Hi, I'd like you to design a covered floor track that carries a small six-axis collaborative arm from station to station. It's for workshops with enough handling work for one arm, but spread over two or three low stations, such as pallets and floor-level conveyors. We make these to order, one customer at a time, about 60 a year, and the arm is ours to design and make too. It's a mid-priced machine: cost matters, but not so much that it becomes a nuisance to own. Someone on site has to be able to service it with hand tools.

The arm should handle 3 kg at the flange, gripper included, and reach at least 500 mm from its base axis with the tool pointing down. The track needs at least 1.6 m of working travel at 1 m/s. Keep the whole thing within 2.6 m long and 380 mm wide, with the arm's mounting face no more than 200 mm off the floor. Stay under 140 kg so two people and a pallet truck can place it. It gets fixed to concrete with M12 anchors and runs from 230 V. Customers' grippers fit ISO 9409-1-50-4-M6, and they need power and signals at the flange with no cable hanging along the arm.

It lives indoors, with dust and the odd splash, so the arm should be IP54. People will step on the track (say 100 kg) and drop parts on it, and neither should reach the mechanism. If the power fails, the arm mustn't fall. If the control fails at full speed, the carriage must stop at the end without wrecking anything. Operators walk up to the stations, so tell me honestly what guarding it needs.

## Design

**What the brief asks of the machine**

- Moving mass is about 22 kg: carriage 8, arm 11, load 3 (estimates). Reaching 1 m/s at 3 m/s² takes 22 × 3 = 66 N plus friction.
- In a runaway, the carriage brings ½ × 22 × 1² = 11 J to the end while the drive still pushes.
- With the arm level and the load's centre at the flange, the load alone puts 3 × 9.81 × 0.582 = 17 N m on the shoulder. The links bring that to about 34 N m (estimate). The elbow sees about 17 and wrist 1 about 5.
- A foot puts 1,000 N anywhere on the cover.

**Choices that set the layout**

| Choice | Taken | Rejected, and why |
|---|---|---|
| Drive | Toothed belt, fixed motor | A 32 mm ball screw of 32 mm lead needs 1,875 rpm for 1 m/s, but over 1.9 m it must stay below about 1,200 or it whips. A rack puts the motor on the carriage and an open greased mesh under the slots. |
| Frame | Two extruded 45 x 90 aluminium beams, about 22 kg | Welded 90 x 45 x 4 steel tubes weigh about 37 kg and must be milled over their length after welding. |
| Cover | Fixed steel plates, carriage reaching round them | Bellows close the gaps but cannot bear a foot. |
| Arm joints | One module in three sizes | Large modules at all three wrists add about 4 kg at 0.5 m, some 20 N m. The shoulder would then need 54 N m, against an allowed average of 39. |

**A carriage that reaches round its cover**

The covers are 260 mm wide and the walls stand 300 apart inside, which leaves a 20 mm slot on each side. A 12 mm cheek runs in each slot with 4 mm of air on both faces. The cheeks join four guide blocks below to a 250 x 292 x 15 plate, which passes 3 mm above the covers. The arm's mounting face is 171 mm above the floor.

The rails lie in milled seats. The front rail bears on a shoulder. The rear one has 0.3 mm of float each way and is tightened behind the finished carriage, so the two need no measured alignment. Size 25 rails, at 26.5 kN a block, are far stronger than this load needs.

The beams are 2,300 mm long. Less two 40 mm stops, the plate and 85 mm of overrun at each end, that leaves 1,800 mm of working travel.

The covers rest on a 30 mm square tube along the middle, held by four cross members and by pockets in the end plates.

**Drive between the beams**

The beams stand 170 mm apart. The 145 mm motor and the 40 mm pulley would not fit across them end to end, so a right-angle 10:1 gearbox lets the motor lie lengthwise. The 25-tooth AT10 pulley moves the belt 250 mm a turn, so 1 m/s is 2,400 rpm at the motor.

- Continuous: 1.27 N m × 10 / 0.0398 m = 319 N, taken as 280 N after losses.
- Peak: the gearbox's 24 N m / 0.0398 m gives 600 N.
- Belt: 600 N of tension plus 600 N of drive is 1,200 N. Seven clamped teeth on each end hold 1,650 N.

Both strands together can pull 1,200 + 600 = 1,800 N on the pulley, more than the gearbox's 1,500 N, so a bearing on the end plate carries the pulley's outer end. At the other end, two M6 jack screws push the idler's slide.

At each end a 28 J hydraulic buffer takes 11 J plus 600 N × 0.025 m = 15 J, in all 26 J before the turning motor's share. The carriage slows at about 2 g. Stop blocks wait 1 mm before the buffer bottoms.

**Six joints from one module**

Each joint has a frameless motor, a 101:1 strain wave reducer with a crossed roller bearing, and a hollow shaft for the cores.

| N m at the joint | Base, shoulder | Elbow | Wrists |
|---|---|---|---|
| Worst holding load (estimate) | 34 | 17 | 5 |
| Motor × 101 × 0.7 | 42 | 25 | 7 |
| Reducer, average / peak | 39 / 54 | 27 / 37 | 8.9 / 11 |
| Reducer, for rated life | 24 | 16 | 5 |
| Brake slips at | 47 | 28 | 9 |

When power fails, a sprung pin drops between the four spokes of a star on the motor shaft. The star slips between bronze rings above the holding load and below the reducer's peak, so a sudden catch spares the teeth. Before the pin catches, the motor can turn up to 90°. That is 0.9° at the joint, or about 9 mm at the flange from the shoulder alone.

Modules join by a spigot, an O-ring and radial M3 screws under a rubber band. One screw stands 6° out of pitch, so they fit one way only.

**Materials and processes at 60 a year**

| Pieces | Material | Process, and what it asks |
|---|---|---|
| Beams | 6063-T6 | Extruded and sawn; only rail seat and holes are machined |
| Walls, covers, saddles | S355 | Laser cut; walls and saddles folded, 4.5 mm inside radius |
| Feet | S235 | Laser cut, countersunk, zinc plated |
| End plates | 6061-T6 | Laser cut, pocketed and counterbored |
| Carriage, brackets, stops | 6061-T6 | Milled |
| Joint housings, forearm bend | A356, T6 at the foundry | Sand cast, bored; patterns suit 60 sets, dies would not |
| Arm tubes, collars | 6061-T6 | Turned, bonded and dowelled |
| Output flanges | 7075-T6 | Turned |
| Rotor shafts | 42CrMo4 | Turned, hardened under the seal, ground |
| Caps | PA12 | Powder sintered, no mould |

Bought: rails, servo, gearbox, pulleys, belt, buffers, motors, reducers, bearings, seals, encoders, force sensor, connectors and fasteners. The reducers and their thin seals are specials from a gear maker.

**Cables that never leave the arm**

An energy chain beside the belt brings 48 V and data to a socket on the carriage, and a short lead enters the arm's base. From there two power cores and a bus pair run from board to board through the 8.2 mm cable tubes. A slip ring in wrist 3 feeds the force sensor and an eight-pin M8 socket at the tool. Four end-plate sockets of different sizes prevent a wrong connection.

**Building and servicing it**

1. Join beams, cross members, pan and feet, then lay the rails and run the blocks on.
2. Fit chain, idler and the finished drive end; thread the belt.
3. Build up the carriage, clamp the belt, fit the centre tube and plate, and tighten the rear rail.
4. Slide in the long cover, then fit the idler end plate, the short cover and the walls.
5. Build the joints on the bench, add them outward from the base, plug in the cores and close the caps.

A long key through plugged holes in the rear wall slackens a cover's screws, and the cover lifts off once the carriage is clear of it. The short one uncovers the belt tensioner and gives access to the grease nipples. The walls overhang the anchor holes, so the walls come off while the anchors are drilled.

**Check against the brief**

| Target | Verdict |
|---|---|
| 3 kg | Met for holding with the load's centre at the flange: 34 N m against 39. About 90 mm further out, wrist 1 reaches its 7 N m. Not for all-day work at full stretch: shoulder and elbow, and wrist 1 with a long gripper, exceed their rated-life torque. We need your typical cycle to work out the reducers' life, accelerations included; if it falls short, they must be larger. |
| Reach 500 mm, tool down | Met: √(542² + 131²) = 558 mm. At 500 mm the flange can be up to about 450 mm above the floor, so ordinary benches are too high |
| Travel 1.6 m at 1 m/s | Met: 1.8 m, and still 1.6 m if longer buffers take 100 mm at each end; 280 N against 66 N plus friction |
| 2.6 m x 380 mm, face under 200 mm | Met: 2,344 mm over the sockets, 326 mm over the feet, 171 mm |
| 140 kg | Met on estimate: 109 kg, perhaps 120; to be weighed |
| M12, 230 V, ISO flange | Met at the track: 13 mm holes; 230 V servo; 50 mm bolt circle. The servo's amplifier and the arm's 48 V supply need a separate control cabinet, which is not part of this design and must be specified, with its emergency stop, before release |
| Tool power and signals, no cable along the arm | Met: eight-pin M8 socket, rated 30 V and 1.5 A |
| IP54 arm | To be tested. Joints and caps are sealed. The 0.4 mm gap round the force sensor would let dust and water in, so a soft 2 mm O-ring lies in a 1.2 mm groove in the tool flange: 2 - (1.2 + 0.4) = 0.4 mm of squeeze. The base has no gasket on the plate; sealant closes its edge and goes round its screw heads. The test must also show what the ring takes from the sensor's readings |
| 100 kg step | About 175 MPa in a 4 mm S355 cover, away from its ends. At the seam the corners hang free and the load spreads one way only: about 2 × 175 = 350 MPa against a yield of 355. The covers' ends must be stiffened there; to be tested with the centre tube's twist and the M4 screws that keep the cover from tipping |
| Dropped parts | Missed for parts that pass a 20 mm slot. Rubber lips must close both slots and part only round the cheeks; their strength and their drag on the carriage have to be tested |
| Power failure | From rest, brakes hold after a small drop: 47 N m against 34 at the shoulder. An arm lowering at full speed has only the 13 N m between them to stop it and slips further; how far has to be worked out, and its speed limited to suit. Both to be tested |
| Runaway | Missed for the arm, the rest to be tested: 26 of 28 J leaves little for the motor's inertia, even with the amplifier set to cap the speed at 1 m/s and the drive's push at 600 N. A stretched, upright arm sees about 68 N m at the shoulder and will give way. Buffers of longer stroke must keep the shoulder below its brake's 47 N m in every pose; stroke and energy have to be worked out, within the 85 mm overrun and at most 100 mm of the working travel at each end |
| Guarding | Required: the track is not force-limited, and its slots and ends can pinch. Fit a guard or area scanner that stops it before anyone is within reach; the distance follows from the stopping time, still to be measured. So are the arm's own contact forces, with each gripper. |
| Service with hand tools | Partly met: covers, greasing, belt and boards, yes, though a new belt means lifting off the carriage plate with the arm; motors and bearings inside a joint are bonded or pressed. We must keep spare joints in stock, so that the site can change a whole one by its radial screws |
| Middle price | Not costed; parts and hours have to be priced before release |

The arm's supply carries 12 A at peak, so the controller plans moves that keep all six joints from peaking together.

The model that follows doesn't yet contain the longer buffers, the rubber lips and the stiffened cover ends. All must be drawn and tested before we release the machine, and the arm must pass its IP54 test.

design.py (build123d, millimetres) builds the pieces and their assembly, and ends with product, the parts list, where each made piece names the folder of its shop programs. Its other words: bodies: what moves as one, the first standing still; joins: how the copies of a body hold; joints: a tree, each at 0 in the pose drawn; stops: copies that meet at the end of a range; couples: gears, screws, belts and cables; followers: pushed along until they touch; cables: drawn only; order: each copy with the way it comes from, and how far; show: about six seconds of the product at work; stands: false if it is held, hung or bolted down; mounted: what a wall, door or bench holds; carries: the load of its use; yearly: how many are made in a year; spec: the ratings, loads, sizes and flows of such a product; drives: what moves each axis; tools: tool points with their payload. Part 1 of 4:

FILE: design.py
"""Enclosed seventh-axis floor track, belt driven, carrying a six-axis collaborative arm."""

import functools
import math
from collections import defaultdict
from dataclasses import dataclass

from build123d import *


# ---------------------------------------------------------------- standard sizes
PITCH = {2: 0.4, 2.5: 0.45, 3: 0.5, 4: 0.7, 5: 0.8, 6: 1, 8: 1, 12: 1.5, 14: 1.5, 16: 1.5, 20: 1.5}  # M8 and over are fine threads
CLEARANCE = {2.5: 2.9, 3: 3.4, 4: 4.5, 5: 5.5, 6: 6.6}  # ISO 273 medium
CAP_HEAD = {2: 3.8, 2.5: 4.5, 3: 5.5, 4: 7, 5: 8.5, 6: 10}  # ISO 4762
BUTTON_HEAD = {3: 5.7, 4: 7.6, 5: 9.5, 6: 10.5}  # ISO 7380
SUNK_HEAD = 2.24  # ISO 10642, head over thread diameter
DOWEL_D, DOWEL_L, DOWEL_HOLE = 5, 14, 8  # ISO 2338
DOWEL_SLOT = 2  # a dowel that only clocks a piece meets a slot, so much longer than wide
SMALL_DOWEL_D, SMALL_DOWEL_L, SMALL_DOWEL_HOLE = 3, 6, 3.5
LEAD_IN = 0.5
EDGE_BREAK = 0.3  # on cut edges that a hand meets

# ---------------------------------------------------------------- track: frame and housing
TRACK_L = 2300  # between the end plates
FOOT_L, FOOT_W, FOOT_T, FOOT_R = 326, 62, 6, 8
FOOT_XS = (-1050, -350, 350, 1050)
ANCHOR_D, ANCHOR_Y = 13, 145  # for M12 anchors
BEAM_W, BEAM_H, BEAM_Y = 45, 90, 107.5  # profile 45 x 90, slot 10
SLOT_MOUTH, SLOT_LIP, SLOT_ROOM, SLOT_FLOOR, SLOT_DEPTH = 10.2, 6, 20.5, 13.5, 12.5
BEAM_TOP = FOOT_T + BEAM_H
BEAM_IN, BEAM_OUT = BEAM_Y - BEAM_W / 2, BEAM_Y + BEAM_W / 2
SLOT_ZS = (FOOT_T + BEAM_W / 2, BEAM_TOP - BEAM_W / 2)
RIM_Z, KNEE_Z, WALL_STEP, WALL_ANGLE = 166, 91, 20, 40
SHEET_T = 2
BEND_R = {1.5: 2, 2: 4.5, 3: 4.5}  # inside, by the sheet's thickness
WALL_SCREW_XS = (-1100, -550, 0, 550, 1100)
END_T, END_BORE, END_SINK, END_R = 10, 11, 6, 1
COVER_W, COVER_Z, COVER_GAP, SEAM_X = 260, 153, 0.5, -780
COVER_T = 4  # bears a step of 1000 N
PAN_L, PAN_W, PAN_T, PAN_SCREW_Y = TRACK_L - 2, 2 * BEAM_IN - 2, 1, 60
CROSS_XS = (SEAM_X, -260, 260, -SEAM_X)
CROSS_T, CROSS_BAR, CROSS_EAR, CROSS_EAR_H, CROSS_POST, CROSS_R = 15, 15, 14, 82, 20, 5.5
SADDLE_T, SADDLE_INSET, SADDLE_H, SADDLE_PLAY = 3, 20, 26, 0.8  # a channel all along under each cover
SPINE, SPINE_WALL, SPINE_R = 30, 4, 6  # square tube
SPINE_POCKET, SPINE_POCKET_R, SPINE_SUNK = SPINE + 0.6, 4, 4  # in each end plate
SPINE_L, SPINE_Z = TRACK_L + 2 * SPINE_SUNK - 1, COVER_Z - COVER_T - SADDLE_T - SPINE
SPINE_MID = SPINE_Z + SPINE / 2
SADDLE_SCREW_Z, SADDLE_SLOT, KEY_HOLE = 135, 5, 8  # a long key slackens the screws through the rear wall, and the cover lifts off
SADDLE_XS = {"Short cover": (-1090, -965, -840), "Long cover": (-720, -480, *range(-180, 1100, 210))}  # its screws

# ---------------------------------------------------------------- track: guides and carriage
RAIL_L, RAIL_W, RAIL_H, RAIL_WAIST, RAIL_PITCH, RAIL_SCREWS, RAIL_SINK = 2216, 23, 22, 16.6, 60, 37, 9  # profile rail 25
RAIL_XS = [RAIL_PITCH * (k - (RAIL_SCREWS - 1) / 2) for k in range(RAIL_SCREWS)]
RAIL_SEAT, RAIL_FLOAT = 2, 0.3  # the front rail lies against the shoulder of its milled seat; the rear one floats each way
RAIL_YS, RAIL_Z = {-1: BEAM_Y, 1: BEAM_Y + RAIL_FLOAT}, BEAM_TOP - RAIL_SEAT
BLOCK_L, BLOCK_STEEL, BLOCK_W, BLOCK_H, BLOCK_GAP, BLOCK_HOLES, BLOCK_X = 84, 58, 48, 36, 5.5, 35, 80
NIPPLE_D, NIPPLE_L, NIPPLE_Z = 6, 6, RAIL_H + 6
BAR_L, BAR_W, BAR_T = TRACK_L - 2, 14, 6
PLATE_L, PLATE_W, PLATE_T, PLATE_R, PLATE_Z, PLATE_SINK = 250, 292, 15, 1, 171, 5.5
PLATE_SCREW_XS = (-116, -58, 0, 58, 116)
PLATE_DOWEL_XS = (-87, 87)
CHEEK_T, CHEEK_SOLE, CHEEK_IN = 12, 9, 22
CHEEK_Y, CHEEK_Z = (PLATE_W - CHEEK_T) / 2, RAIL_Z + BLOCK_H
CHEEK_H = PLATE_Z - PLATE_T - CHEEK_Z
NOTCH_X, NOTCH_W, NOTCH_Y = 29, 12, 118  # cable way through the far cheek
STOP_L, STOP_W, STOP_SEAT, STOP_SCREW_XS = 40, 38, 38, (-4, 11)
STOP_X, STOP_H = (TRACK_L - STOP_L) / 2, COVER_Z - COVER_T - 1 - BEAM_TOP  # a cover's corner comes down on it under a foot
TRAVEL = TRACK_L / 2 - STOP_L - PLATE_L / 2  # each way from the middle, to the stop blocks
OVERRUN = 85
CARRIAGE_X = -326

# ---------------------------------------------------------------- track: drive
BELT_W, BELT_PITCH, BELT_BACK, BELT_Y = 32, 10, 2, -50  # AT10
TOOTH_H, TOOTH_TIP, TOOTH_ROOT = 2.5, 5, 7.2  # AT10
PULLEY_TEETH, PULLEY_R, PULLEY_W, PULLEY_RIM_R, PULLEY_RIM_T = 25, 38.85, 40, 43, 2
PULLEY_X, PULLEY_Z = 1095, 66
FEED = PULLEY_TEETH * BELT_PITCH  # travel for one turn of the pulley
GROOVE_H, GROOVE_FLOOR, GROOVE_ANGLE = 2.6, 5.2, 30
CLAMP_T, CLAMP_TEETH, CLAMP_PLAY, CLAMP_HOLES = 12, 14, 0.4, (45, 44)  # seven teeth and four screws on each end of the belt hold 1650 N
CLAMP_L = CLAMP_TEETH * BELT_PITCH
HANGER_L, HANGER_W, HANGER_SINK, HANGER_SCREWS = CLAMP_L, 56, 6.5, (50, 20)
HANGER_LAND = BELT_BACK + GROOVE_H  # the clamp is screwed against these lands, metal on metal
HANGER_Z = PULLEY_Z + PULLEY_R - GROOVE_H
HANGER_H = CHEEK_Z - HANGER_Z
BUFFER_D, BUFFER_SUNK, BUFFER_STROKE, BUFFER_CAP, BUFFER_NUT_H, BUFFER_Z = 14, 22, 25, 12, 5, 118.5  # in each end of the hanger: 2 g from 1 m/s
BUFFER_REACH = TRACK_L / 2 - TRAVEL - HANGER_L / 2 + BUFFER_STROKE - 1  # the stop blocks leave 1 mm of its stroke
CAM_L, CAM_H, CAM_T, CAM_PITCH = 100, 14, 3, 50  # it covers a limit switch through the whole overrun
GEARBOX_Y, GEARBOX_SIDE, GEARBOX_L, GEARBOX_REACH = -16, 60, 98, 85
GEARBOX_PILOT, GEARBOX_PCD, GEARBOX_SHAFT, GEARBOX_SHAFT_L = 40, 52, 16, 48
KEY_W, KEY_L, KEY_SUNK, KEY_Z = 5, 25, 3, 33  # DIN 6885
SERVO_L, SERVO_PILOT, SERVO_PCD, SERVO_FLANGE, SERVO_SHAFT, SERVO_SHAFT_L = 145, 50, 70, 8, 14, 30
SERVO_PLUGS = {"power": (14, 40), "encoder": (-14, 125)}  # across, behind the flange
BRACKET_T, BRACKET_H, BRACKET_NOSE, BRACKET_FOOT, BRACKET_FOOT_T, BRACKET_SINK = 10, 80, 35, 54, 10, 4
BRACKET_HOLES = [(y, z) for y in (-46, -20) for z in (-30, 30)]
HUB_D, HUB_OD, HUB_W, HUB_COLLAR = 25, 37, 7, 2  # bearing 6805 carries the drive pulley's outer end
SUPPORT_T, SUPPORT_H, SUPPORT_NOSE, SUPPORT_PITCH = 12, 56, 28, 30
SUPPORT_Y = BELT_Y - PULLEY_W / 2 - HUB_COLLAR
SLIDE_T, SLIDE_X, SLIDE_H, SLIDE_SINK = 12, (-47, 70), 72, 6
SLIDE_HOLES = [(-32, PULLEY_Z - SLOT_ZS[0]), *[(55, PULLEY_Z - z) for z in SLOT_ZS]]
TENSION_L, TENSION_GAP, TENSION_PITCH, TENSION_SCREW = 20, 15, 18, 45
IDLER_BORE, IDLER_OD, IDLER_W = 20, 47, 14  # bearing 6204
AXLE_SPIGOT, AXLE_COLLAR = 18, 26
AXLE_SHOULDER = BEAM_IN + BELT_Y - PULLEY_W / 2 - SLIDE_T
CLIP_T, CLIP_GROOVE, CLIP_SLOT = 1.2, 19, 1.3  # DIN 471 20 x 1.2

# ---------------------------------------------------------------- track: chain, switches, sockets
TRAY_X, TRAY_W, TRAY_H, TRAY_T, TRAY_Y, TRAY_SCREW_Y = (-1100, 280), 50, 20, 1.5, 40.5, -16
TRAY_Z = FOOT_T + CROSS_BAR
CHAIN_W, CHAIN_R, CHAIN_LINK, CHAIN_RUNS, CHAIN_Y, CHAIN_END_X, CHAIN_HOLES = 30, 45, 30, 1040, 46, -20, 14
CHAIN_H = CHEEK_Z - TRAY_Z - TRAY_T - 2 * CHAIN_R
CHAIN_EAR, ARM_CABLE = 21, 8
CABLE_CLIP_YS, CABLE_CLIP_W, CABLE_CLIP_T, CABLE_CLIP_REACH = (82, 104), 10, 1.2, 12  # they hold the cable 5 mm above the rail
SWITCH_L, SWITCH_Z, SWITCH_GAP = 22, SPINE_Z - 8, 1.5  # M8 x 1
LIMIT_X = TRAVEL - OVERRUN + CAM_L / 2 + 5
SWITCH_XS = (-LIMIT_X, 100 - LIMIT_X, LIMIT_X)  # limit, home, limit
GLAND_X, GLAND_THREAD, GLAND_H, SWITCH_CABLE = 45, 8, 22, 3  # each switch's cable enters the spine through a gland M12
SWITCH_Y = BELT_Y + HANGER_W / 2 + CAM_T + SWITCH_GAP
HOLDER_L, HOLDER_W, HOLDER_H, HOLDER_Y, HOLDER_PITCH = 34, 12, 16, -6, 22
PANEL = {"arm": (CHAIN_Y, 26, 16), "power": (68, 106, 20), "encoder": (36, 106, 12), "switches": (0, SPINE_MID, 16)}  # y, z, thread
SOCKETS = {"arm": "Arm socket", "power": "Power socket", "encoder": "Encoder socket", "switches": "Signal socket"}  # four sizes: no lead fits another's socket
EARTHED, EARTH_ASIDE, EARTH_ABOVE = ("power", "arm"), 34, 32  # these sockets have an earth screw beside them
EARTH_X, EARTH_Y, EARTH_Z = 1125, -34, 135  # the screws of the spine's earth wire
LUG_T, LUG_REACH, LUG_D, LOCK_WASHER_T = 1.6, 14, 4.2, 0.9
OUTLET_L, OUTLET_W, OUTLET_H, OUTLET_X, OUTLET_MOUTH_Y, OUTLET_HOLES, OUTLET_SCREW_Y = 32, 44, 30, 6, -10, 20, -30  # from the cable's hole

# ---------------------------------------------------------------- arm: links and pose
SHOULDER_Z, UPPER_ARM, FOREARM = 151.85, 243.55, 213.2
UPPER_OFFSET, FORE_OFFSET, WRIST_OFFSET, WRIST_RISE, TOOL_REACH = 120, 27, 131.05, 85.35, 92.1
POSE = {"base": -137.5, "shoulder": -48.5, "elbow": 73.5, "wrist 1": 49.5, "wrist 2": -55, "wrist 3": -3}
ELBOW_RANGE = 160  # the joint itself turns 360 each way, but at 163 the wrist meets the shoulder
RATIO = 101


@dataclass(frozen=True)
class Size:
    """One size of joint. z runs from the housing's mouth to its cap; the neck points along x."""

    name: str
    r: float  # barrel
    axis_z: float  # the neck's axis
    neck: float  # the neck's face
    crown: float  # the cap's seat, beyond the neck's axis
    slant: float  # of that seat, degrees
    cap: tuple  # height, height of the skirt, radius of the top
    cap_post: float
    screws: int  # in each ring of screws
    gear: int  # strain wave frame size
    gear_screw: float
    gear_r: float  # the output bearing's outer ring
    gear_seat: float
    spline_r: float  # the circular spline
    bolt_r: float  # its screws
    race_r: float  # the crossed rollers
    stator_r: float
    stack: float
    winding: float  # height of the end windings
    air_r: float  # the stator's bore
    rotor_r: float  # the rotor's bore
    clutch: tuple  # the brake clutch's wave washer: thickness, free height, newtons as fitted

    neck_r = property(lambda s: s.r - 1.5)
    socket_r = property(lambda s: s.r - 5)
    room_r = property(lambda s: s.r - 3.5)
    board_r = property(lambda s: s.r - 4)
    post_r = property(lambda s: s.r - 8)
    hub_r = property(lambda s: math.floor(s.gear_r - 3 - s.gear_screw))
    brim_z = property(lambda s: s.gear_seat - GREASE_WALL_T)
    stack_z = property(lambda s: s.gear_seat + 1 + s.winding)
    bearing_z = property(lambda s: s.stack_z + s.stack + s.winding + 2)
    wall_z = property(lambda s: s.bearing_z + 7)
    board_z = property(lambda s: s.wall_z + BOARD_POST)
    lead_r = property(lambda s: (s.stator_r + s.air_r) / 2)
    gear_grip = property(lambda s: round(2.4 * s.gear_screw))  # thread that the reducer's screws hold by
    pocket_r = property(lambda s: s.axis_z - s.gear_seat - 6)
    pocket_x = property(lambda s: s.stator_r + 3.5)


JOINT_GAP = 0.5
LARGE = Size("Large", r=44, axis_z=64, neck=UPPER_OFFSET - 64 - JOINT_GAP, crown=40, slant=7, cap=(13, 3, 35), cap_post=16, screws=8,
             gear=17, gear_screw=3, gear_r=40, gear_seat=32.5, spline_r=30, bolt_r=27, race_r=31,
             stator_r=30, stack=12, winding=4.5, air_r=21.5, rotor_r=16.5, clutch=(0.5, 2.1, 150))
MEDIUM = Size("Medium", r=37.5, axis_z=46, neck=48.5, crown=29, slant=14, cap=(25, 13, 26), cap_post=5, screws=8,
              gear=17, gear_screw=2.5, gear_r=35, gear_seat=23.5, spline_r=27, bolt_r=24.5, race_r=27.5,
              stator_r=25, stack=12, winding=4, air_r=17.5, rotor_r=13, clutch=(0.4, 2.2, 90))
SMALL = Size("Small", r=31.5, axis_z=42, neck=WRIST_RISE - 42 - JOINT_GAP, crown=27, slant=10, cap=(17, 9, 24), cap_post=5, screws=6,
             gear=11, gear_screw=2.5, gear_r=28.5, gear_seat=19.5, spline_r=20, bolt_r=17, race_r=21,
             stator_r=20, stack=8, winding=3.5, air_r=12.75, rotor_r=8.5, clutch=(0.25, 2.4, 30))
SIZES = (LARGE, MEDIUM, SMALL)
LONG_NECK = WRIST_OFFSET - FORE_OFFSET - SMALL.axis_z - JOINT_GAP  # wrist 2
NECK_BLEND = 2
SOCKET_L, BAND_W, BAND_T, BAND_STRETCH, RADIAL_SUNK = 9, 8, 3, 1, 0.3
COLLAR_RELIEF = 0.3  # a collar seats on its shoulder; its tip stays so far off the socket's floor
ODD_SCREW = 6  # one screw of each socket stands so many degrees out of pitch, so that the two sides fit one way only
GASKET_T, GASKET_SET, CAP_WALL, WASHER_T = 3, 2, 2, 0.5  # closed-cell foam, squeezed by a third
CAP_CROWN, CAP_STEP = 1, 0.7  # the cap's raised face
WELL_D, WELL_BOSS, WELL_HOLE, WELL_RUN = 7.6, 10.4, 3.6, 10  # round the cap's screws
CORD, CORD_SUNK, CORD_ROOM, CORD_Z = 1, 0.75, 1.3, -2.3  # the O-ring at the root of each spigot

# inside every joint
OUTPUT_Z, SPLINE_H, RING_Z, BRIM_T, FLEX_WALL, WAVE_Z, WAVE_BORE = 3.5, 7, 7.5, 2, 0.6, 5, 16
FLANGE_SEAT_Z, TUBE_Z = -3.5, -7.5
SEAL_Z, SEAL_H = 0.3, 4
BEARING_BORE, BEARING_OD, BEARING_W, BEARING_LIP = 15, 24, 5, 21  # bearing 6802
BEARING_SEAT, BEARING_FLOAT = BEARING_OD + 0.02, 0.5  # H7: the rear bearing is bonded in and locates the shaft, the front one floats
GREASE_WALL_T, GREASE_BOSS_R, GREASE_BOSS_H = 1.5, 12.7, 4  # between reducer and motor
ROTOR_SEAL_BORE, ROTOR_SEAL_OD, ROTOR_SEAL_H = 17, 23, 3  # its lip runs on a hardened and ground land of the rotor shaft
SHAFT_BORE, TUBE_D, TUBE_BORE = 11, 10, 8.2
BUSH_BORE, BUSH_L, BUSH_RIM, BUSH_RIM_T = 7.2, 5, 12, 1.5  # the cores bend over it as they leave the output flange

# behind the housing's rear wall, from which z counts here
# When the pin catches the star, it slips between its friction rings: at 0.47, 0.28 and 0.09 N m, which is 47, 28 and 9 N m at the joint.
STAR_Z, STAR_T, STAR_BORE, STAR_HUB_R, STAR_TIP_R, STAR_SPOKE, STAR_BLEND = 9.5, 1.5, 17.2, 12, 19.5, 4, 3
FRICTION_T, SHIM_T, CLUTCH_SPRING_H, CLUTCH_SQUEEZE = 0.5, 1, 1.5, 0.2
CLUTCH_D, CLUTCH_BORE, CLUTCH_FOOT, CLUTCH_FLANGE, SHAFT_END = 17, 14, -2, 1, 10  # the hub seats on the rear bearing
CLUTCH_CLIP_T, CLUTCH_GROOVE, CLUTCH_SLOT = 1, 16.2, 1.1  # DIN 471 17 x 1
CLUTCH_SPRING_Z = STAR_Z - FRICTION_T - SHIM_T - CLUTCH_SPRING_H
SOLENOID_D, SOLENOID_H, SOLENOID_R, SOLENOID_ANGLE, PIN_D, PIN_STROKE = 11, 8.5, 18.5, 322, 4, 3
STUD_D, STUD_L = 5, 5.5
ENCODER_R, ENCODER_T, MOTOR_RING_BORE, OUTPUT_RING_Z, OUTPUT_HUB_R, TUBE_END = 12.5, 2.2, 18, 18.3, 8, 24.5
MOTOR_RING_Z = STAR_Z + STAR_T + FRICTION_T + CLUTCH_FLANGE
CLUTCH_END = MOTOR_RING_Z + ENCODER_T
TUBE_BEARING_OD, TUBE_BEARING_W = 15, 4  # bearing 6700 carries the cable tube just under the output encoder's ring
READER_POST, READER_R, READER_ANGLE, READER_SPREAD, READER_T = 16, 23.5, 135, 25, 1
BOARD_POST, BOARD_T, BOARD_HOLE, POST_ANGLES, POST_FLATS = 27, 1.6, 10, (60, 180, 300), 5.5
LEAD_ANGLE, LEAD_HOLE, CORE_D, CORE_PITCH = 265, 5, 2.2, 2.3
BUS_CORES = {"red": 1, "white": 0, "black": -1}  # 48 V, the twisted bus pair, 0 V: the side of its pins, along y, is the same on every power plug
SLIP_EAR_R, SLIP_EAR_ANGLES, SLIP_EAR_W, SLIP_EAR_T, SLIP_EAR_HOLE = 7.6, (45, 225), 4.5, 4, 2.2  # wrist 3's slip ring is screwed to its board
# All plugs lie on the board's cap side, and their leads come up through notches in its rim.
NOTCHES, NOTCH_R, RISE_R = {0: 10, LEAD_ANGLE: 8, SOLENOID_ANGLE: 4, READER_ANGLE: 8}, 21, 25  # angle and width; floor; where the leads rise
PLUGS = {"Power plug": (4, 3, 8, 5), "Motor plug": (5, 2.5, 8, 5), "Signal plug": (8, 1.25, 5, 3.5), "Brake plug": (2, 1.25, 5, 3.5)}  # ways, pitch, length, height
HEADERS = {  # plug, angle, radius of its back, facing outward or inward
    "neck bus": ("Power plug", 0, 9, 1), "axis bus": ("Power plug", 90, 24.5, -1), "motor": ("Motor plug", 215, 24.5, -1),
    "brake": ("Brake plug", SOLENOID_ANGLE, 15, 1), "encoders": ("Signal plug", READER_ANGLE, 15, 1),
}

# base, tubes, bend and tool end
BASE_R, BASE_RIM, BASE_FLOOR, BASE_CONE, BASE_PCD = 64, 13, 20, 73, 110
BASE_H = SHOULDER_Z - LARGE.axis_z - JOINT_GAP
POCKET_R, POCKET_ANGLE = 6.5, 58
GROMMET_W, GROMMET_H, LEAD_D, LEAD_Z, LEAD_START, LEAD_END = 12, 10, 8, 4.5, 40, 372
UPPER_TUBE_R, FORE_TUBE_R, LINK_WALL, BOND_L = 33, 27, 2, 20
BOND_WALL, GLUE_LINE = 1.75, 0.08  # the tubes' ends are bored
LINK_PIN_SIDE = {UPPER_TUBE_R: -1, FORE_TUBE_R: 1}  # a dowel clocks each collar in its tube
COLLARS = {"Large": (10, 18, UPPER_TUBE_R), "Medium": (3, 6, UPPER_TUBE_R), "Small": (3, 7, FORE_TUBE_R)}  # rim, height, tube
BEND_REACH, BEND_STRAIGHT, BEND_WALL = 52, 10, 6
BEND_DROP = UPPER_OFFSET - FORE_OFFSET - MEDIUM.axis_z - JOINT_GAP
UPPER_SPAN, FORE_SPAN = UPPER_ARM - LARGE.neck - MEDIUM.neck, FOREARM - BEND_REACH - SMALL.neck
UPPER_TUBE_L = UPPER_SPAN - COLLARS["Large"][1] - COLLARS["Medium"][1]
FORE_TUBE_L = FORE_SPAN - 2 * COLLARS["Small"][1]
TOOL_L = TOOL_REACH - SMALL.axis_z - JOINT_GAP
TOOL_D, TOOL_PCD, TOOL_PILOT, TOOL_PILOT_H, TOOL_PIN = 63, 50, 31.5, 6, 6  # ISO 9409-1-50-4-M6
TOOL_RIM, TOOL_T, TOOL_BOSS_R, TOOL_PLAY = 6.5, 13, 29.3, 0.4
TOOL_WEB, TOOL_SOCKET_Z, TOOL_SPOT = (20, 24), 15.5, 0.8
SENSOR_R, SENSOR_TOP_R, SENSOR_FACE_R, SENSOR_SEAT, SENSOR_PILOT, SENSOR_PIN_R = 25, 17, 20.5, 5, 1.5, 20
SENSOR_H = TOOL_L - TOOL_T - TOOL_WEB[1]
SENSOR_RING_D, SENSOR_RING_FLOOR, SENSOR_RING_Z = 2, 28.1, (10.3, 12.9)  # a soft O-ring in the tool flange's boss closes the gap round the sensor

UP, DOWN = (Align.CENTER, Align.CENTER, Align.MIN), (Align.CENTER, Align.CENTER, Align.MAX)
X, Y, Z = Vector(1, 0, 0), Vector(0, 1, 0), Vector(0, 0, 1)
SIDES = (-1, 1)


# ================================================================ features
def at(x=0, y=0, z=0, out=Z, along=None):
    """A place on a face, its z pointing out of the face."""
    return Plane((x, y, z), x_dir=along or (Y if abs(out.X) > 0.9 else X), z_dir=out).location


def polar(r, angle, z=0):
    return Rot(0, 0, angle) * Pos(r, 0, z)


def bolt_circle(r, count, start=0, z=0, out=Z):
    return [Rot(0, 0, start + 360 * k / count) * at(r, 0, z, out) for k in range(count)]


def sunk(places, depth):
    return [place * Pos(0, 0, -depth) for place in places]


@dataclass
class Holes:
    """A pattern of like holes. thread: the depth tapped; head: a counterbore's diameter and depth; sink: a countersink's diameter; slot: length added along x."""

    places: list
    d: float
    depth: float
    thread: float = 0
    head: tuple = ()
    sink: float = 0
    reamed: bool = False
    blind: bool = False
    slot: float = 0


def clear(places, size, depth, **more):
    return Holes(places, CLEARANCE[size], depth, **more)


def countersunk(places, size, depth, deeper=0):
    return clear(places, size, depth, sink=SUNK_HEAD * size + 2 * deeper)


def tapped(places, size, depth, drilled=0, **more):
    return Holes(places, size, drilled or depth, thread=depth, blind=bool(drilled), **more)


def dowel_holes(places):
    return Holes(places, DOWEL_D, DOWEL_HOLE, reamed=True, blind=True)


def dowel_slots(places, d=DOWEL_D, depth=DOWEL_HOLE, blind=True):
    return Holes(places, d, depth, blind=blind, slot=DOWEL_SLOT)


def small_dowel_holes(places, through=0):
    return Holes(places, SMALL_DOWEL_D, through or SMALL_DOWEL_HOLE, reamed=True, blind=not through)


def drill(patterns):
    for h in patterns.values():
        if h.slot:
            extrude(slots(h.places, h.slot, h.d), -h.depth, mode=Mode.SUBTRACT)
            continue
        with Locations(*h.places):
            if h.thread:
                Cylinder(h.d / 2, h.thread, align=DOWN, mode=Mode.SUBTRACT)
            if h.depth > h.thread:
                Cylinder((h.d - PITCH[h.d] if h.thread else h.d) / 2, h.depth, align=DOWN, mode=Mode.SUBTRACT)
            if h.head:
                Cylinder(h.head[0] / 2, h.head[1], align=DOWN, mode=Mode.SUBTRACT)
            if h.sink:
                Cone(1, h.sink / 2, h.sink / 2 - 1, align=DOWN, mode=Mode.SUBTRACT)


def outline(points, plane=Plane.XY):
    """A sketch through corners (u, v) or (u, v, radius)."""
    with BuildSketch(plane) as sketch:
        with BuildLine():
            Polyline(*[p[:2] for p in points], close=True)
        make_face()
        for p in points:
            if len(p) > 2:
                fillet(sketch.vertices().sort_by_distance((*p[:2], 0))[0], p[2])
    return sketch.sketch


def slots(places, run, width):
    with BuildSketch(*map(Plane, places)) as sketch:
        SlotCenterToCenter(run, width)
    return sketch.sketch


def half_section(points):
    return outline(points, Plane.XZ)


def broken_edge(r, z):
    """The corner of a half section where a diameter ends in a face that looks up."""
    return [(r, z - EDGE_BREAK), (r - EDGE_BREAK, z)]


def annulus(outer, inner, z=0):
    with BuildSketch(Plane.XY.offset(z)) as sketch:
        Circle(outer)
        Circle(inner, mode=Mode.SUBTRACT)
    return sketch.sketch


def both_sides(points):
    return points + [(-p[0], *p[1:]) for p in reversed(points)]


def folded(midline, t):
    """The section (y, z) of a sheet that is folded along x."""
    points, faces = [Vector(*p) for p in midline], {-1: [], 1: []}
    ways = [(b - a).normalized() for a, b in zip(points, points[1:])]
    for p, a, b in zip(points, ways[:1] + ways, ways + ways[-1:]):
        for side in SIDES:
            q, turn = p + Z.cross(a + b) * (side * t / 2 / (1 + a.dot(b))), a.cross(b).Z
            faces[side].append((q.X, q.Y, BEND_R[t] + t * (turn * side < 0)) if abs(turn) > 1e-6 else (q.X, q.Y))
    return outline(faces[-1] + faces[1][::-1], Plane.YZ)


def ring(outer, inner, height):
    with BuildPart() as part:
        extrude(annulus(outer, inner), height)
    return part.part


def turned(points, holes=None):
    with BuildPart() as part:
        revolve(half_section(points), Axis.Z)
        drill(holes or {})
    return part.part


def plate(points, thickness, holes, broken=False):
    with BuildPart() as part:
        extrude(outline(points), thickness, dir=Z)
        if broken:
            chamfer(part.edges().filter_by(Plane.XY), EDGE_BREAK)
        drill(holes)
    return part.part


def oblong(length, width, *radius):
    return [(x * length / 2, y * width / 2, *radius) for x, y in ((-1, -1), (1, -1), (1, 1), (-1, 1))]


def channel(midline, t, length, holes=None):
    with BuildPart() as part:
        extrude(folded(midline, t), length / 2, both=True)
        drill(holes or {})
    return part.part


# ================================================================ track: frame and housing
def beam_section():
    """The profile's outline and its hollows, about its middle."""
    knee = SLOT_DEPTH - (SLOT_ROOM - SLOT_FLOOR) / 2
    slot = both_sides([(-SLOT_MOUTH / 2, 0), (-SLOT_MOUTH / 2, SLOT_LIP), (-SLOT_ROOM / 2, SLOT_LIP), (-SLOT_ROOM / 2, knee), (-SLOT_FLOOR / 2, SLOT_DEPTH)])
    w, h = BEAM_W / 2, BEAM_H / 2
    half = [(u, v - h) for u, v in slot] + [(w, -h, 3)] + [(w - v, mid + u) for mid in (-w, w) for u, v in slot] + [(w, h, 3)]
    corners = [[(u + a * (w - 6.3), v + b * (h - 6.3), r) for u, v, r in oblong(7, 7, 1)] for a in SIDES for b in SIDES]
    middle = both_sides([(5, -15), (11, -9.5), (w - 3, -9.5), (w - 3, 9.5), (11, 9.5), (5, 15)])
    return half + [(-p[0], -p[1], *p[2:]) for p in half], [middle, *corners]


BEAM_HOLES = {
    "cross": clear([at(x, BEAM_W / 2 - SLOT_DEPTH, s * BEAM_W / 2, Y) for x in CROSS_XS for s in SIDES], 6, BEAM_W - 2 * SLOT_DEPTH),
    "ends": tapped([at(e * TRACK_L / 2, 0, s * BEAM_W / 2, X * e) for e in SIDES for s in SIDES], 6, 20, 24),
}
RAIL_SEAT_YS = (-RAIL_W / 2, RAIL_W / 2 + 2 * RAIL_FLOAT)


def make_beam():
    skin, hollows = beam_section()
    with BuildPart() as beam:
        extrude(outline(skin, Plane.YZ), TRACK_L / 2, both=True)
        for hollow in hollows:
            extrude(outline(hollow, Plane.YZ), TRACK_L / 2, both=True, mode=Mode.SUBTRACT)
        with Locations(*[at(0, 0, s * BEAM_W / 2, X) for s in SIDES]):  # core bores
            Cylinder((6 - PITCH[6]) / 2, TRACK_L, mode=Mode.SUBTRACT)
        with Locations((0, sum(RAIL_SEAT_YS) / 2, BEAM_H / 2)):
            Box(TRACK_L, RAIL_SEAT_YS[1] - RAIL_SEAT_YS[0], RAIL_SEAT, align=DOWN, mode=Mode.SUBTRACT)
        drill(BEAM_HOLES)
    return beam.part


FOOT_OUTLINE = oblong(FOOT_W, FOOT_L, FOOT_R)
FOOT_HOLES = {
    "anchors": Holes([at(0, s * ANCHOR_Y, FOOT_T) for s in SIDES], ANCHOR_D, FOOT_T),
    "beams": countersunk([at(e * FOOT_W / 4, s * BEAM_Y, 0, -Z) for e in SIDES for s in SIDES], 6, FOOT_T),
    "pan": tapped([at(0, s * PAN_SCREW_Y, FOOT_T) for s in SIDES], 4, FOOT_T),
}


def make_foot():
    return plate(FOOT_OUTLINE, FOOT_T, FOOT_HOLES, broken=True)


PAN_OUTLINE = oblong(PAN_L, PAN_W, 3)
PAN_HOLES = {"feet": clear([at(x, s * PAN_SCREW_Y, PAN_T) for x in FOOT_XS for s in SIDES], 4, PAN_T)}


def make_floor_pan():
    return plate(PAN_OUTLINE, PAN_T, PAN_HOLES)


CROSS_OUTLINE = both_sides([(BEAM_IN, 2 * PAN_T), (BEAM_IN, CROSS_EAR_H), (BEAM_IN - CROSS_EAR, CROSS_EAR_H), (BEAM_IN - CROSS_EAR, CROSS_BAR, CROSS_R),
                            (CROSS_POST / 2, CROSS_BAR, CROSS_R), (CROSS_POST / 2, SPINE_Z - FOOT_T)])
CROSS_HOLES = {
    "beams": tapped([at(s * BEAM_IN, z - FOOT_T, CROSS_T / 2, X * s) for s in SIDES for z in SLOT_ZS], 6, CROSS_EAR + 0.5),
    "spine": tapped([at(0, SPINE_Z - FOOT_T, CROSS_T / 2, Y)], 6, 15, 18),
    "tray": tapped([at(TRAY_Y + TRAY_SCREW_Y, 2 * PAN_T, CROSS_T / 2, -Y)], 4, CROSS_BAR - 2 * PAN_T),
}


def make_cross_member():
    return plate(CROSS_OUTLINE, CROSS_T, CROSS_HOLES)


BAR_HOLES = {"screws": tapped([at(x, 0, BAR_T) for x in RAIL_XS + [e * (STOP_X + x) for e in SIDES for x in STOP_SCREW_XS]], 6, BAR_T)}


def make_slot_bar():
    return plate(oblong(BAR_L, BAR_W), BAR_T, BAR_HOLES)


WALL_RISE = WALL_STEP / math.tan(math.radians(WALL_ANGLE))
WALL_SHAPE = [(0, FOOT_T), (0, KNEE_Z), (WALL_STEP, KNEE_Z + WALL_RISE), (WALL_STEP, RIM_Z)]
WALL_LINE = [(y + SHEET_T / 2, z) for y, z in WALL_SHAPE]
WALL_HOLES = {"beam": clear([at(x, SHEET_T, z, Y) for x in WALL_SCREW_XS for z in SLOT_ZS], 6, SHEET_T)}
REAR_WALL_HOLES = {**WALL_HOLES, "keys": Holes([at(x, WALL_STEP + SHEET_T, SADDLE_SCREW_Z, Y) for xs in SADDLE_XS.values() for x in xs], KEY_HOLE, SHEET_T)}


def track_wall(holes):
    with BuildPart() as wall:
        extrude(folded(WALL_LINE, SHEET_T), TRACK_L / 2, both=True)
        lengthwise = wall.edges().filter_by(Axis.X).group_by(Axis.Z)
        chamfer(lengthwise[0] + lengthwise[-1], EDGE_BREAK)
        drill(holes)
    return wall.part


def make_side_wall():
    return track_wall(WALL_HOLES)


def make_rear_wall():
    return track_wall(REAR_WALL_HOLES)


END_OUTLINE = both_sides([(BEAM_OUT + SHEET_T + y, z, END_R if z in (FOOT_T, RIM_Z) else BEND_R[SHEET_T]) for y, z in WALL_SHAPE])
END_COUNTERBORE = {"head": (END_BORE, END_SINK), "sink": END_BORE + 2 * EDGE_BREAK}
END_HOLES = {"beams": clear([at(s * BEAM_Y, z, END_T) for s in SIDES for z in SLOT_ZS], 6, END_T, **END_COUNTERBORE)}
DRIVE_END_HOLES = {
    **END_HOLES,
    "bracket": clear([at(GEARBOX_Y + y, PULLEY_Z + z, END_T) for y, z in BRACKET_HOLES], 6, END_T, **END_COUNTERBORE),
    "support": clear([at(SUPPORT_Y - SUPPORT_T / 2, PULLEY_Z + s * SUPPORT_PITCH / 2, END_T) for s in SIDES], 6, END_T, **END_COUNTERBORE),
    "earth": tapped([at(PANEL[name][0] - EARTH_ASIDE, PANEL[name][1] + EARTH_ABOVE, 0, -Z) for name in EARTHED] + [at(EARTH_Y, EARTH_Z, 0, -Z, -Y)], 4, END_T),
    **{name: tapped([at(y, z, END_T)], size, END_T) for name, (y, z, size) in PANEL.items()},
}


def end_plate(holes):
    with BuildPart() as part:
        extrude(outline(END_OUTLINE), END_T, dir=Z)
        chamfer(part.edges().filter_by(Plane.XY), EDGE_BREAK)
        with BuildSketch(Plane((0, SPINE_MID, 0))):
            RectangleRounded(SPINE_POCKET, SPINE_POCKET, SPINE_POCKET_R)
        extrude(amount=SPINE_SUNK, mode=Mode.SUBTRACT)
        drill(holes)
    return part.part


def make_idler_end_plate():
    return end_plate(END_HOLES)


def make_drive_end_plate():
    return end_plate(DRIVE_END_HOLES)


def u_line(width, leg, t):
    """The midline of a channel whose back lies on z = 0; a negative leg hangs down."""
    return both_sides([((t - width) / 2, leg), ((t - width) / 2, math.copysign(t / 2, leg))])


COVER_SPANS = {"Short cover": (-TRACK_L / 2, SEAM_X), "Long cover": (SEAM_X, TRACK_L / 2)}
COVER_LS = {name: b - a - 2 * COVER_GAP for name, (a, b) in COVER_SPANS.items()}
COVER_OUTLINES = {name: oblong(length, COVER_W, 1) for name, length in COVER_LS.items()}


def make_short_cover():
    return plate(COVER_OUTLINES["Short cover"], COVER_T, {}, broken=True)


def make_long_cover():
    return plate(COVER_OUTLINES["Long cover"], COVER_T, {}, broken=True)


SADDLE_W = SPINE + SADDLE_PLAY + 2 * SADDLE_T
SADDLE_LINE = u_line(SADDLE_W, -SADDLE_H, SADDLE_T)
SADDLE_LS = {name: length - 2 * SADDLE_INSET for name, length in COVER_LS.items()}
SADDLE_SCREWS = {name: [at(x - sum(span) / 2, SADDLE_W / 2, SADDLE_SCREW_Z - COVER_Z + COVER_T, Y) for x in SADDLE_XS[name]] for name, span in COVER_SPANS.items()}


def saddle(cover):
    with BuildPart() as part:
        extrude(folded(SADDLE_LINE, SADDLE_T), SADDLE_LS[cover] / 2, both=True)
        with BuildSketch(*map(Plane, SADDLE_SCREWS[cover])):  # open below, so that the screws stay in the spine
            SlotCenterPoint((0, SADDLE_H), (0, 0), SADDLE_SLOT)
        extrude(amount=-SADDLE_T, mode=Mode.SUBTRACT)
    return part.part


def make_short_saddle():
    return saddle("Short cover")


def make_long_saddle():
    return saddle("Long cover")


SPINE_HOLES = {
    "posts": clear([at(x, 0, 0, -Z) for x in CROSS_XS], 6, SPINE_WALL),
    "access": Holes([at(x, 0, SPINE) for x in CROSS_XS], 12, SPINE_WALL),
    "saddles": tapped([at(x, SPINE / 2, SADDLE_SCREW_Z - SPINE_Z, Y) for xs in SADDLE_XS.values() for x in xs], 4, SPINE_WALL),
    "glands": tapped([at(x + GLAND_X, 0, 0, -Z) for x in SWITCH_XS], 12, SPINE_WALL),
    "earth": tapped([at(EARTH_X, 0, 0, -Z, -Y)], 4, SPINE_WALL),
    "holders": tapped([at(x + e * HOLDER_PITCH / 2, HOLDER_Y, 0, -Z) for x in SWITCH_XS for e in SIDES], 4, SPINE_WALL),
}


def make_spine():
    middle, bore = Plane.YZ.shift_origin((0, 0, SPINE / 2)), SPINE - 2 * SPINE_WALL
    with BuildPart() as spine:
        extrude(outline(oblong(SPINE, SPINE, SPINE_R), middle), SPINE_L / 2, both=True)
        extrude(outline(oblong(bore, bore, SPINE_R - SPINE_WALL), middle), SPINE_L / 2, both=True, mode=Mode.SUBTRACT)
        drill(SPINE_HOLES)
    return spine.part


STOP_OUTLINE = oblong(STOP_L, STOP_W)
STOP_HOLES = {
    "screws": clear([at(x, 0, STOP_H) for x in STOP_SCREW_XS], 6, STOP_H, head=(11, STOP_H - STOP_SEAT)),
    "nipple": Holes([at(-STOP_L / 2, 0, NIPPLE_Z - RAIL_SEAT, -X)], NIPPLE_D + 4, NIPPLE_L, blind=True),
}


def make_stop_block():
    return plate(STOP_OUTLINE, STOP_H, STOP_HOLES)


TRAY_L, TRAY_MID = TRAY_X[1] - TRAY_X[0], sum(TRAY_X) / 2
TRAY_LINE = u_line(TRAY_W, TRAY_H, TRAY_T)
TRAY_HOLES = {
    "frame": clear([at(x - TRAY_MID, TRAY_SCREW_Y, TRAY_T) for x in CROSS_XS[:3]], 4, TRAY_T),
    "chain": clear([at(-CHAIN_LINK / 2 - TRAY_MID, CHAIN_Y - TRAY_Y + s * CHAIN_HOLES / 2, 0, -Z) for s in SIDES], 4, TRAY_T),
}


def make_chain_tray():
    return channel(TRAY_LINE, TRAY_T, TRAY_L, TRAY_HOLES)


HOLDER_OUTLINE = oblong(HOLDER_L, HOLDER_W)
HOLDER_HOLES = {
    "screws": clear([at(e * HOLDER_PITCH / 2, 0, 0, -Z) for e in SIDES], 4, HOLDER_H),
    "switch": Holes([at(0, HOLDER_W / 2, SWITCH_Z - SPINE_Z + HOLDER_H, Y)], 8.2, HOLDER_W),
}


def make_switch_holder():
    return plate(HOLDER_OUTLINE, HOLDER_H, HOLDER_HOLES)


# ================================================================ track: carriage and drive
PLATE_OUTLINE = oblong(PLATE_L, PLATE_W, PLATE_R)
PLATE_HOLES = {
    "cheeks": clear([at(x, s * CHEEK_Y, PLATE_T) for s in SIDES for x in PLATE_SCREW_XS], 5, PLATE_T, head=(9, PLATE_SINK)),
    "arm": tapped(bolt_circle(BASE_PCD / 2, 4, 45, PLATE_T), 6, PLATE_T),
    "arm pins": dowel_holes(bolt_circle(BASE_PCD / 2, 2, 0, PLATE_T)),
    "cheek pins": dowel_holes([at(PLATE_DOWEL_XS[0], s * CHEEK_Y, 0, -Z) for s in SIDES]),
    "cheek pin slots": dowel_slots([at(PLATE_DOWEL_XS[1], s * CHEEK_Y, 0, -Z) for s in SIDES]),
    "cable": Holes([at(NOTCH_X, CHEEK_Y, PLATE_T)], ARM_CABLE + 1, PLATE_T),
    "outlet": tapped([at(NOTCH_X + OUTLET_X + e * OUTLET_HOLES / 2, CHEEK_Y + OUTLET_SCREW_Y, PLATE_T) for e in SIDES], 4, PLATE_T),
    "earth": tapped([at(0, 0, PLATE_T, Z, Y)], 4, 8, 10),  # inside the arm's base
}


def make_carriage_plate():
    return plate(PLATE_OUTLINE, PLATE_T, PLATE_HOLES, broken=True)


CHEEK_SECTION = [(CHEEK_IN, 0), (PLATE_W / 2, 0), (PLATE_W / 2, CHEEK_H), (PLATE_W / 2 - CHEEK_T, CHEEK_H), (PLATE_W / 2 - CHEEK_T, CHEEK_SOLE), (CHEEK_IN, CHEEK_SOLE)]
CHEEK_OUTLINE = both_sides([(PLATE_L / 2, CHEEK_IN), (PLATE_L / 2, PLATE_W / 2)])
CLAMP_SCREWS = [(e * CLAMP_L / 4 + x, y) for e in SIDES for x, y in oblong(*CLAMP_HOLES)]


def cheek_holes(side):
    return {
        "blocks": countersunk([at(e * BLOCK_X + x, RAIL_YS[side] + y, CHEEK_SOLE) for e in SIDES for x, y in oblong(BLOCK_HOLES, BLOCK_HOLES)], 6, CHEEK_SOLE),
        "plate": tapped([at(x, CHEEK_Y, CHEEK_H) for x in PLATE_SCREW_XS], 5, 12.5, 15),
        "pins": dowel_holes([at(x, CHEEK_Y, CHEEK_H) for x in PLATE_DOWEL_XS]),
    }


BELT_CHEEK_HOLES = {
    **cheek_holes(-1),
    "hanger": countersunk([at(x, y - BELT_Y, CHEEK_SOLE) for x, y in oblong(*HANGER_SCREWS)], 6, CHEEK_SOLE),
    "clamp access": Holes([at(x, y - BELT_Y, CHEEK_SOLE) for x, y in CLAMP_SCREWS], 9, CHEEK_SOLE),
}
CHAIN_CHEEK_HOLES = {
    **cheek_holes(1),
    "chain": countersunk([at(CHAIN_END_X + (e * CHAIN_HOLES - CHAIN_LINK) / 2, CHAIN_Y + CHAIN_EAR, CHEEK_SOLE) for e in SIDES], 4, CHEEK_SOLE),
    "clips": tapped([at(NOTCH_X - CABLE_CLIP_REACH, y, 0, -Z) for y in CABLE_CLIP_YS], 4, CHEEK_SOLE),
}


def make_belt_cheek():
    with BuildPart() as cheek:
        extrude(outline(CHEEK_SECTION, Plane.YZ), PLATE_L / 2, both=True)
        drill(BELT_CHEEK_HOLES)
    return cheek.part


def make_chain_cheek():
    with BuildPart() as cheek:
        extrude(outline(CHEEK_SECTION, Plane.YZ), PLATE_L / 2, both=True)
        with BuildSketch():
            SlotCenterPoint((NOTCH_X, PLATE_W / 2), (NOTCH_X, NOTCH_Y), NOTCH_W)
        extrude(amount=CHEEK_H, mode=Mode.SUBTRACT)
        drill(CHAIN_CHEEK_HOLES)
    return cheek.part


HANGER_OUTLINE = oblong(HANGER_L, HANGER_W)
HANGER_HOLES = {
    "cheek": tapped([at(x, y, HANGER_H) for x, y in oblong(*HANGER_SCREWS)], 6, 13, 16),
    "clamp": clear([at(x, y, HANGER_H) for x, y in CLAMP_SCREWS], 5, HANGER_H, head=(9, HANGER_SINK)),
    "cam": tapped([at(e * CAM_PITCH / 2, HANGER_W / 2, SWITCH_Z - HANGER_Z, Y) for e in SIDES], 3, 8, 9.5),
    "buffers": tapped([at(e * HANGER_L / 2, 0, BUFFER_Z - HANGER_Z, X * e) for e in SIDES], BUFFER_D, BUFFER_SUNK + 3, BUFFER_SUNK + 6),
}


def make_belt_hanger():
    with BuildPart() as hanger:
        extrude(outline(HANGER_OUTLINE), HANGER_H)
        Box(HANGER_L, BELT_W + CLAMP_PLAY, HANGER_LAND, align=UP, mode=Mode.SUBTRACT)  # guides the belt and the clamp
        drill(HANGER_HOLES)
    return hanger.part


CLAMP_OUTLINE = oblong(CLAMP_L, HANGER_W)
CLAMP_TAPS = {"screws": tapped([at(x, y, CLAMP_T - GROOVE_H) for x, y in CLAMP_SCREWS], 5, CLAMP_T - GROOVE_H)}
GROOVE_XS = [BELT_PITCH * (k - (CLAMP_TEETH - 1) / 2) for k in range(CLAMP_TEETH)]


def make_belt_clamp():
    flank = GROOVE_H * math.tan(math.radians(GROOVE_ANGLE))
    groove = both_sides([(GROOVE_FLOOR / 2, CLAMP_T - GROOVE_H), (GROOVE_FLOOR / 2 + flank, CLAMP_T)])  # takes an AT10 tooth
    with BuildPart() as clamp:
        extrude(outline(CLAMP_OUTLINE), CLAMP_T - GROOVE_H)
        Box(CLAMP_L, BELT_W, CLAMP_T, align=UP)
        for x in GROOVE_XS:
            extrude(outline([(x + u, v) for u, v in groove], Plane.XZ), BELT_W, both=True, mode=Mode.SUBTRACT)
        drill(CLAMP_TAPS)
    return clamp.part


CAM_OUTLINE = oblong(CAM_L, CAM_H, 2)
CAM_HOLES = {"screws": countersunk([at(e * CAM_PITCH / 2, 0, CAM_T) for e in SIDES], 3, CAM_T)}


def make_switch_cam():
    return plate(CAM_OUTLINE, CAM_T, CAM_HOLES)


BRACKET_BACK = TRACK_L / 2 - PULLEY_X
BRACKET_OUTLINE = [(-BRACKET_NOSE, -BRACKET_H / 2, 12), (BRACKET_BACK, -BRACKET_H / 2), (BRACKET_BACK, BRACKET_H / 2), (-BRACKET_NOSE, BRACKET_H / 2, 12)]
DRIVE_BRACKET_HOLES = {
    "gearbox": clear(bolt_circle(GEARBOX_PCD / 2, 4, 45, BRACKET_T), 5, BRACKET_T, head=(9, BRACKET_SINK)),
    "end plate": tapped([at(BRACKET_BACK, z, -y, X) for y, z in BRACKET_HOLES], 6, BRACKET_FOOT_T),
}


def make_drive_bracket():
    with BuildPart() as bracket:
        extrude(outline(BRACKET_OUTLINE), BRACKET_T)
        with Locations((BRACKET_BACK - BRACKET_FOOT_T / 2, 0)):
            Box(BRACKET_FOOT_T, BRACKET_H, BRACKET_FOOT, align=UP)
        Hole(GEARBOX_PILOT / 2)
        Cone(GEARBOX_PILOT / 2 + LEAD_IN, GEARBOX_PILOT / 2, LEAD_IN, align=UP, mode=Mode.SUBTRACT)
        drill(DRIVE_BRACKET_HOLES)
    return bracket.part


SUPPORT_OUTLINE = [(-SUPPORT_NOSE, -SUPPORT_H / 2, 12), (BRACKET_BACK, -SUPPORT_H / 2), (BRACKET_BACK, SUPPORT_H / 2), (-SUPPORT_NOSE, SUPPORT_H / 2, 12)]
SUPPORT_SEAT = HUB_OD + 0.02  # H7: the bearing floats, the gearbox locates the shaft
SUPPORT_HOLES = {"end plate": tapped([at(BRACKET_BACK, s * SUPPORT_PITCH / 2, SUPPORT_T / 2, X) for s in SIDES], 6, 14, 17)}


def make_pulley_support():
    with BuildPart() as support:
        extrude(outline(SUPPORT_OUTLINE), SUPPORT_T)
        Hole(SUPPORT_SEAT / 2)
        Cone(SUPPORT_SEAT / 2 + LEAD_IN, SUPPORT_SEAT / 2, LEAD_IN, align=UP, mode=Mode.SUBTRACT)
        drill(SUPPORT_HOLES)
    return support.part


SLIDE_MID = PULLEY_Z - sum(SLOT_ZS) / 2

SLIDE_OUTLINE = [(x + sum(SLIDE_X) / 2, y + SLIDE_MID, r) for x, y, r in oblong(SLIDE_X[1] - SLIDE_X[0], SLIDE_H, 4)]
IDLER_SLIDE_HOLES = {
    "beam": clear([at(x, y, SLIDE_T) for x, y in SLIDE_HOLES], 6, SLIDE_T, head=(11, SLIDE_SINK)),
    "axle": Holes([at(0, 0, SLIDE_T)], AXLE_SPIGOT, SLIDE_T, sink=AXLE_SPIGOT + 2 * LEAD_IN, reamed=True),
}


def make_idler_slide():
    return plate(SLIDE_OUTLINE, SLIDE_T, IDLER_SLIDE_HOLES)


TENSION_OUTLINE = oblong(TENSION_L, SLIDE_H, 4)
TENSION_HOLES = {
    "beam": clear([at(0, s * BEAM_W / 2, SLIDE_T) for s in SIDES], 6, SLIDE_T, head=(11, SLIDE_SINK)),
    "jacks": tapped([at(TENSION_L / 2, s * TENSION_PITCH / 2, SLIDE_T / 2, X) for s in SIDES], 6, TENSION_L),
}


def make_tension_block():
    return plate(TENSION_OUTLINE, SLIDE_T, TENSION_HOLES)


def axle_section():
    spigot, seat, clip = AXLE_SPIGOT / 2 + 0.02, IDLER_BORE / 2 + 0.005, AXLE_SHOULDER + PULLEY_W  # pressed; k5
    return [(0, LEAD_IN - SLIDE_T), (spigot - LEAD_IN, LEAD_IN - SLIDE_T), (spigot, 3 * LEAD_IN - SLIDE_T), (spigot, 0), (AXLE_COLLAR / 2, 0),
            (AXLE_COLLAR / 2, AXLE_SHOULDER), (seat, AXLE_SHOULDER), (seat, clip + 4), (seat - LEAD_IN, clip + 5), (0, clip + 5)]


def make_idler_axle():
    with BuildPart() as axle:
        revolve(half_section(axle_section()), Axis.Z)
        extrude(annulus(IDLER_BORE, CLIP_GROOVE / 2, AXLE_SHOULDER + PULLEY_W), CLIP_SLOT, mode=Mode.SUBTRACT)
    return axle.part


# ================================================================ track: bought parts
def rail_section(play=0):
    w, n, h = RAIL_W / 2 + play, RAIL_WAIST / 2 + play, RAIL_H
    return outline(both_sides([(w, 0), (w, 0.45 * h), (n, 0.58 * h), (n, 0.68 * h), (w, 0.8 * h), (w, 0.95 * h + play), (w - 0.05 * h, h + play)]), Plane.YZ)


def make_rail():
    with BuildPart() as rail:
        extrude(rail_section(), RAIL_L / 2, both=True)
        with Locations(*[(x, 0, RAIL_H) for x in RAIL_XS]):
            CounterBoreHole(3.5, 5.5, RAIL_SINK, RAIL_H)
    return rail.part


BLOCK_TAPS = {"top": tapped([at(x, y, BLOCK_H) for x, y in oblong(BLOCK_HOLES, BLOCK_HOLES)], 6, 8)}


def make_guide_block():
    with BuildPart() as block:
        with Locations((0, 0, BLOCK_GAP)):
            Box(BLOCK_STEEL, BLOCK_W, BLOCK_H - BLOCK_GAP, align=UP)
            Box(BLOCK_L, BLOCK_W - 1.5, BLOCK_H - BLOCK_GAP - 1.5, align=UP)  # end caps and seals
        with Locations(at(BLOCK_L / 2, 0, NIPPLE_Z, X)):  # grease nipple
            Cylinder(NIPPLE_D / 2, NIPPLE_L, align=UP)
        extrude(rail_section(0.05), BLOCK_L, both=True, mode=Mode.SUBTRACT)
        drill(BLOCK_TAPS)
    return block.part


ROD_R, PISTON_R, PISTON = 2, 5, (40, 46)


def make_buffer():
    r, rod, bore, floor, top = BUFFER_D / 2, ROD_R + 0.05, PISTON_R + 0.05, PISTON[0] - BUFFER_STROKE, BUFFER_REACH - BUFFER_CAP - BUFFER_STROKE - 1
    return turned([(0, -BUFFER_SUNK), (r, -BUFFER_SUNK), (r, top), (rod, top), (rod, PISTON[1]), (bore, PISTON[1]), (bore, floor), (0, floor)])


def make_buffer_plunger():
    r, neck = BUFFER_CAP / 2, BUFFER_REACH - BUFFER_CAP
    return turned([(0, PISTON[0]), (PISTON_R, PISTON[0]), (PISTON_R, PISTON[1]), (ROD_R, PISTON[1]), (ROD_R, neck), (r, neck), (r, BUFFER_REACH, 1), (0, BUFFER_REACH)])


def belt_place(run):
    """The belt's land, so far along its pitch line from the top of the idler; y points to the belt's back."""
    half, rest = divmod(run, 2 * PULLEY_X + FEED / 2)
    wrapped = max(rest - 2 * PULLEY_X, 0)
    return Rot(0, 0, 180 * half) * Pos(rest - wrapped - PULLEY_X, 0) * Rot(0, 0, -360 * wrapped / FEED) * Pos(0, PULLEY_R)


FIRST_TOOTH = (CARRIAGE_X + GROOVE_XS[0] + PULLEY_X) % BELT_PITCH


def make_belt():
    tooth = both_sides([(-TOOTH_ROOT / 2, 0), (-TOOTH_TIP / 2, -TOOTH_H)])
    teeth = [belt_place(FIRST_TOOTH + k * BELT_PITCH) for k in range((4 * PULLEY_X + FEED) // BELT_PITCH)]
    inside = Wire.make_polygon([(place * Pos(*p)).position for place in teeth for p in tooth])
    back = SlotCenterToCenter(2 * PULLEY_X, 2 * (PULLEY_R + BELT_BACK)).wire()
    with BuildPart() as belt:
        extrude(Face(back, [inside]), BELT_W, dir=Z, clean=False)
    return belt.part


@functools.cache
def pulley_blank():
    with BuildPart() as pulley:
        with BuildSketch():
            Circle(PULLEY_R)
            with PolarLocations(0, PULLEY_TEETH):
                Polygon(*both_sides([(TOOTH_TIP / 2 + 0.05, PULLEY_R - TOOTH_H), (TOOTH_ROOT / 2 + 0.05, PULLEY_R)]), align=None, mode=Mode.SUBTRACT)
        extrude(amount=PULLEY_W / 2, both=True)
        with Locations(*[(0, 0, s * (PULLEY_W - PULLEY_RIM_T) / 2) for s in SIDES]):
            Cylinder(PULLEY_RIM_R, PULLEY_RIM_T)
    return pulley.part


KEY_TOP = GEARBOX_SHAFT / 2 - KEY_SUNK + KEY_W
PULLEY_TAP = {"set screw": tapped([at(0, PULLEY_R - TOOTH_H, 0, Y)], 5, PULLEY_R - TOOTH_H - KEY_TOP)}


def make_drive_pulley():
    seat, shoulder = HUB_D / 2 + 0.005, PULLEY_W / 2 + HUB_COLLAR  # k5
    end = shoulder + HUB_W + 1
    with BuildPart() as pulley:
        add(pulley_blank())
        revolve(half_section([(0, 0), (seat + 1.5, 0), (seat + 1.5, shoulder), (seat, shoulder), (seat, end - LEAD_IN), (seat - LEAD_IN, end), (0, end)]), Axis.Z)
        Hole(GEARBOX_SHAFT / 2)
        Box(KEY_W, KEY_TOP + 0.3, 2 * end, align=(Align.CENTER, Align.MIN, Align.CENTER), mode=Mode.SUBTRACT)
        drill(PULLEY_TAP)
    return pulley.part


def make_idler_pulley():
    with BuildPart() as pulley:
        add(pulley_blank())
        with Locations(*[at(0, 0, s * PULLEY_W / 2, Z * s) for s in SIDES]):
            Cylinder(IDLER_OD / 2 - 0.01, IDLER_W, align=DOWN, mode=Mode.SUBTRACT)  # N7
        Hole(IDLER_OD / 2 - 2.5)
    return pulley.part


INPUT_Z = GEARBOX_SIDE / 2 - GEARBOX_L
MOTOR_FACE = at(-GEARBOX_REACH, 0, INPUT_Z, X, -Z)
GEARBOX_TAPS = {
    "face": tapped(bolt_circle(GEARBOX_PCD / 2, 4, 45), 5, 12),
    "motor": tapped([MOTOR_FACE * p for p in bolt_circle(SERVO_PCD / 2, 4, 45, out=-Z)], 5, 12),
}
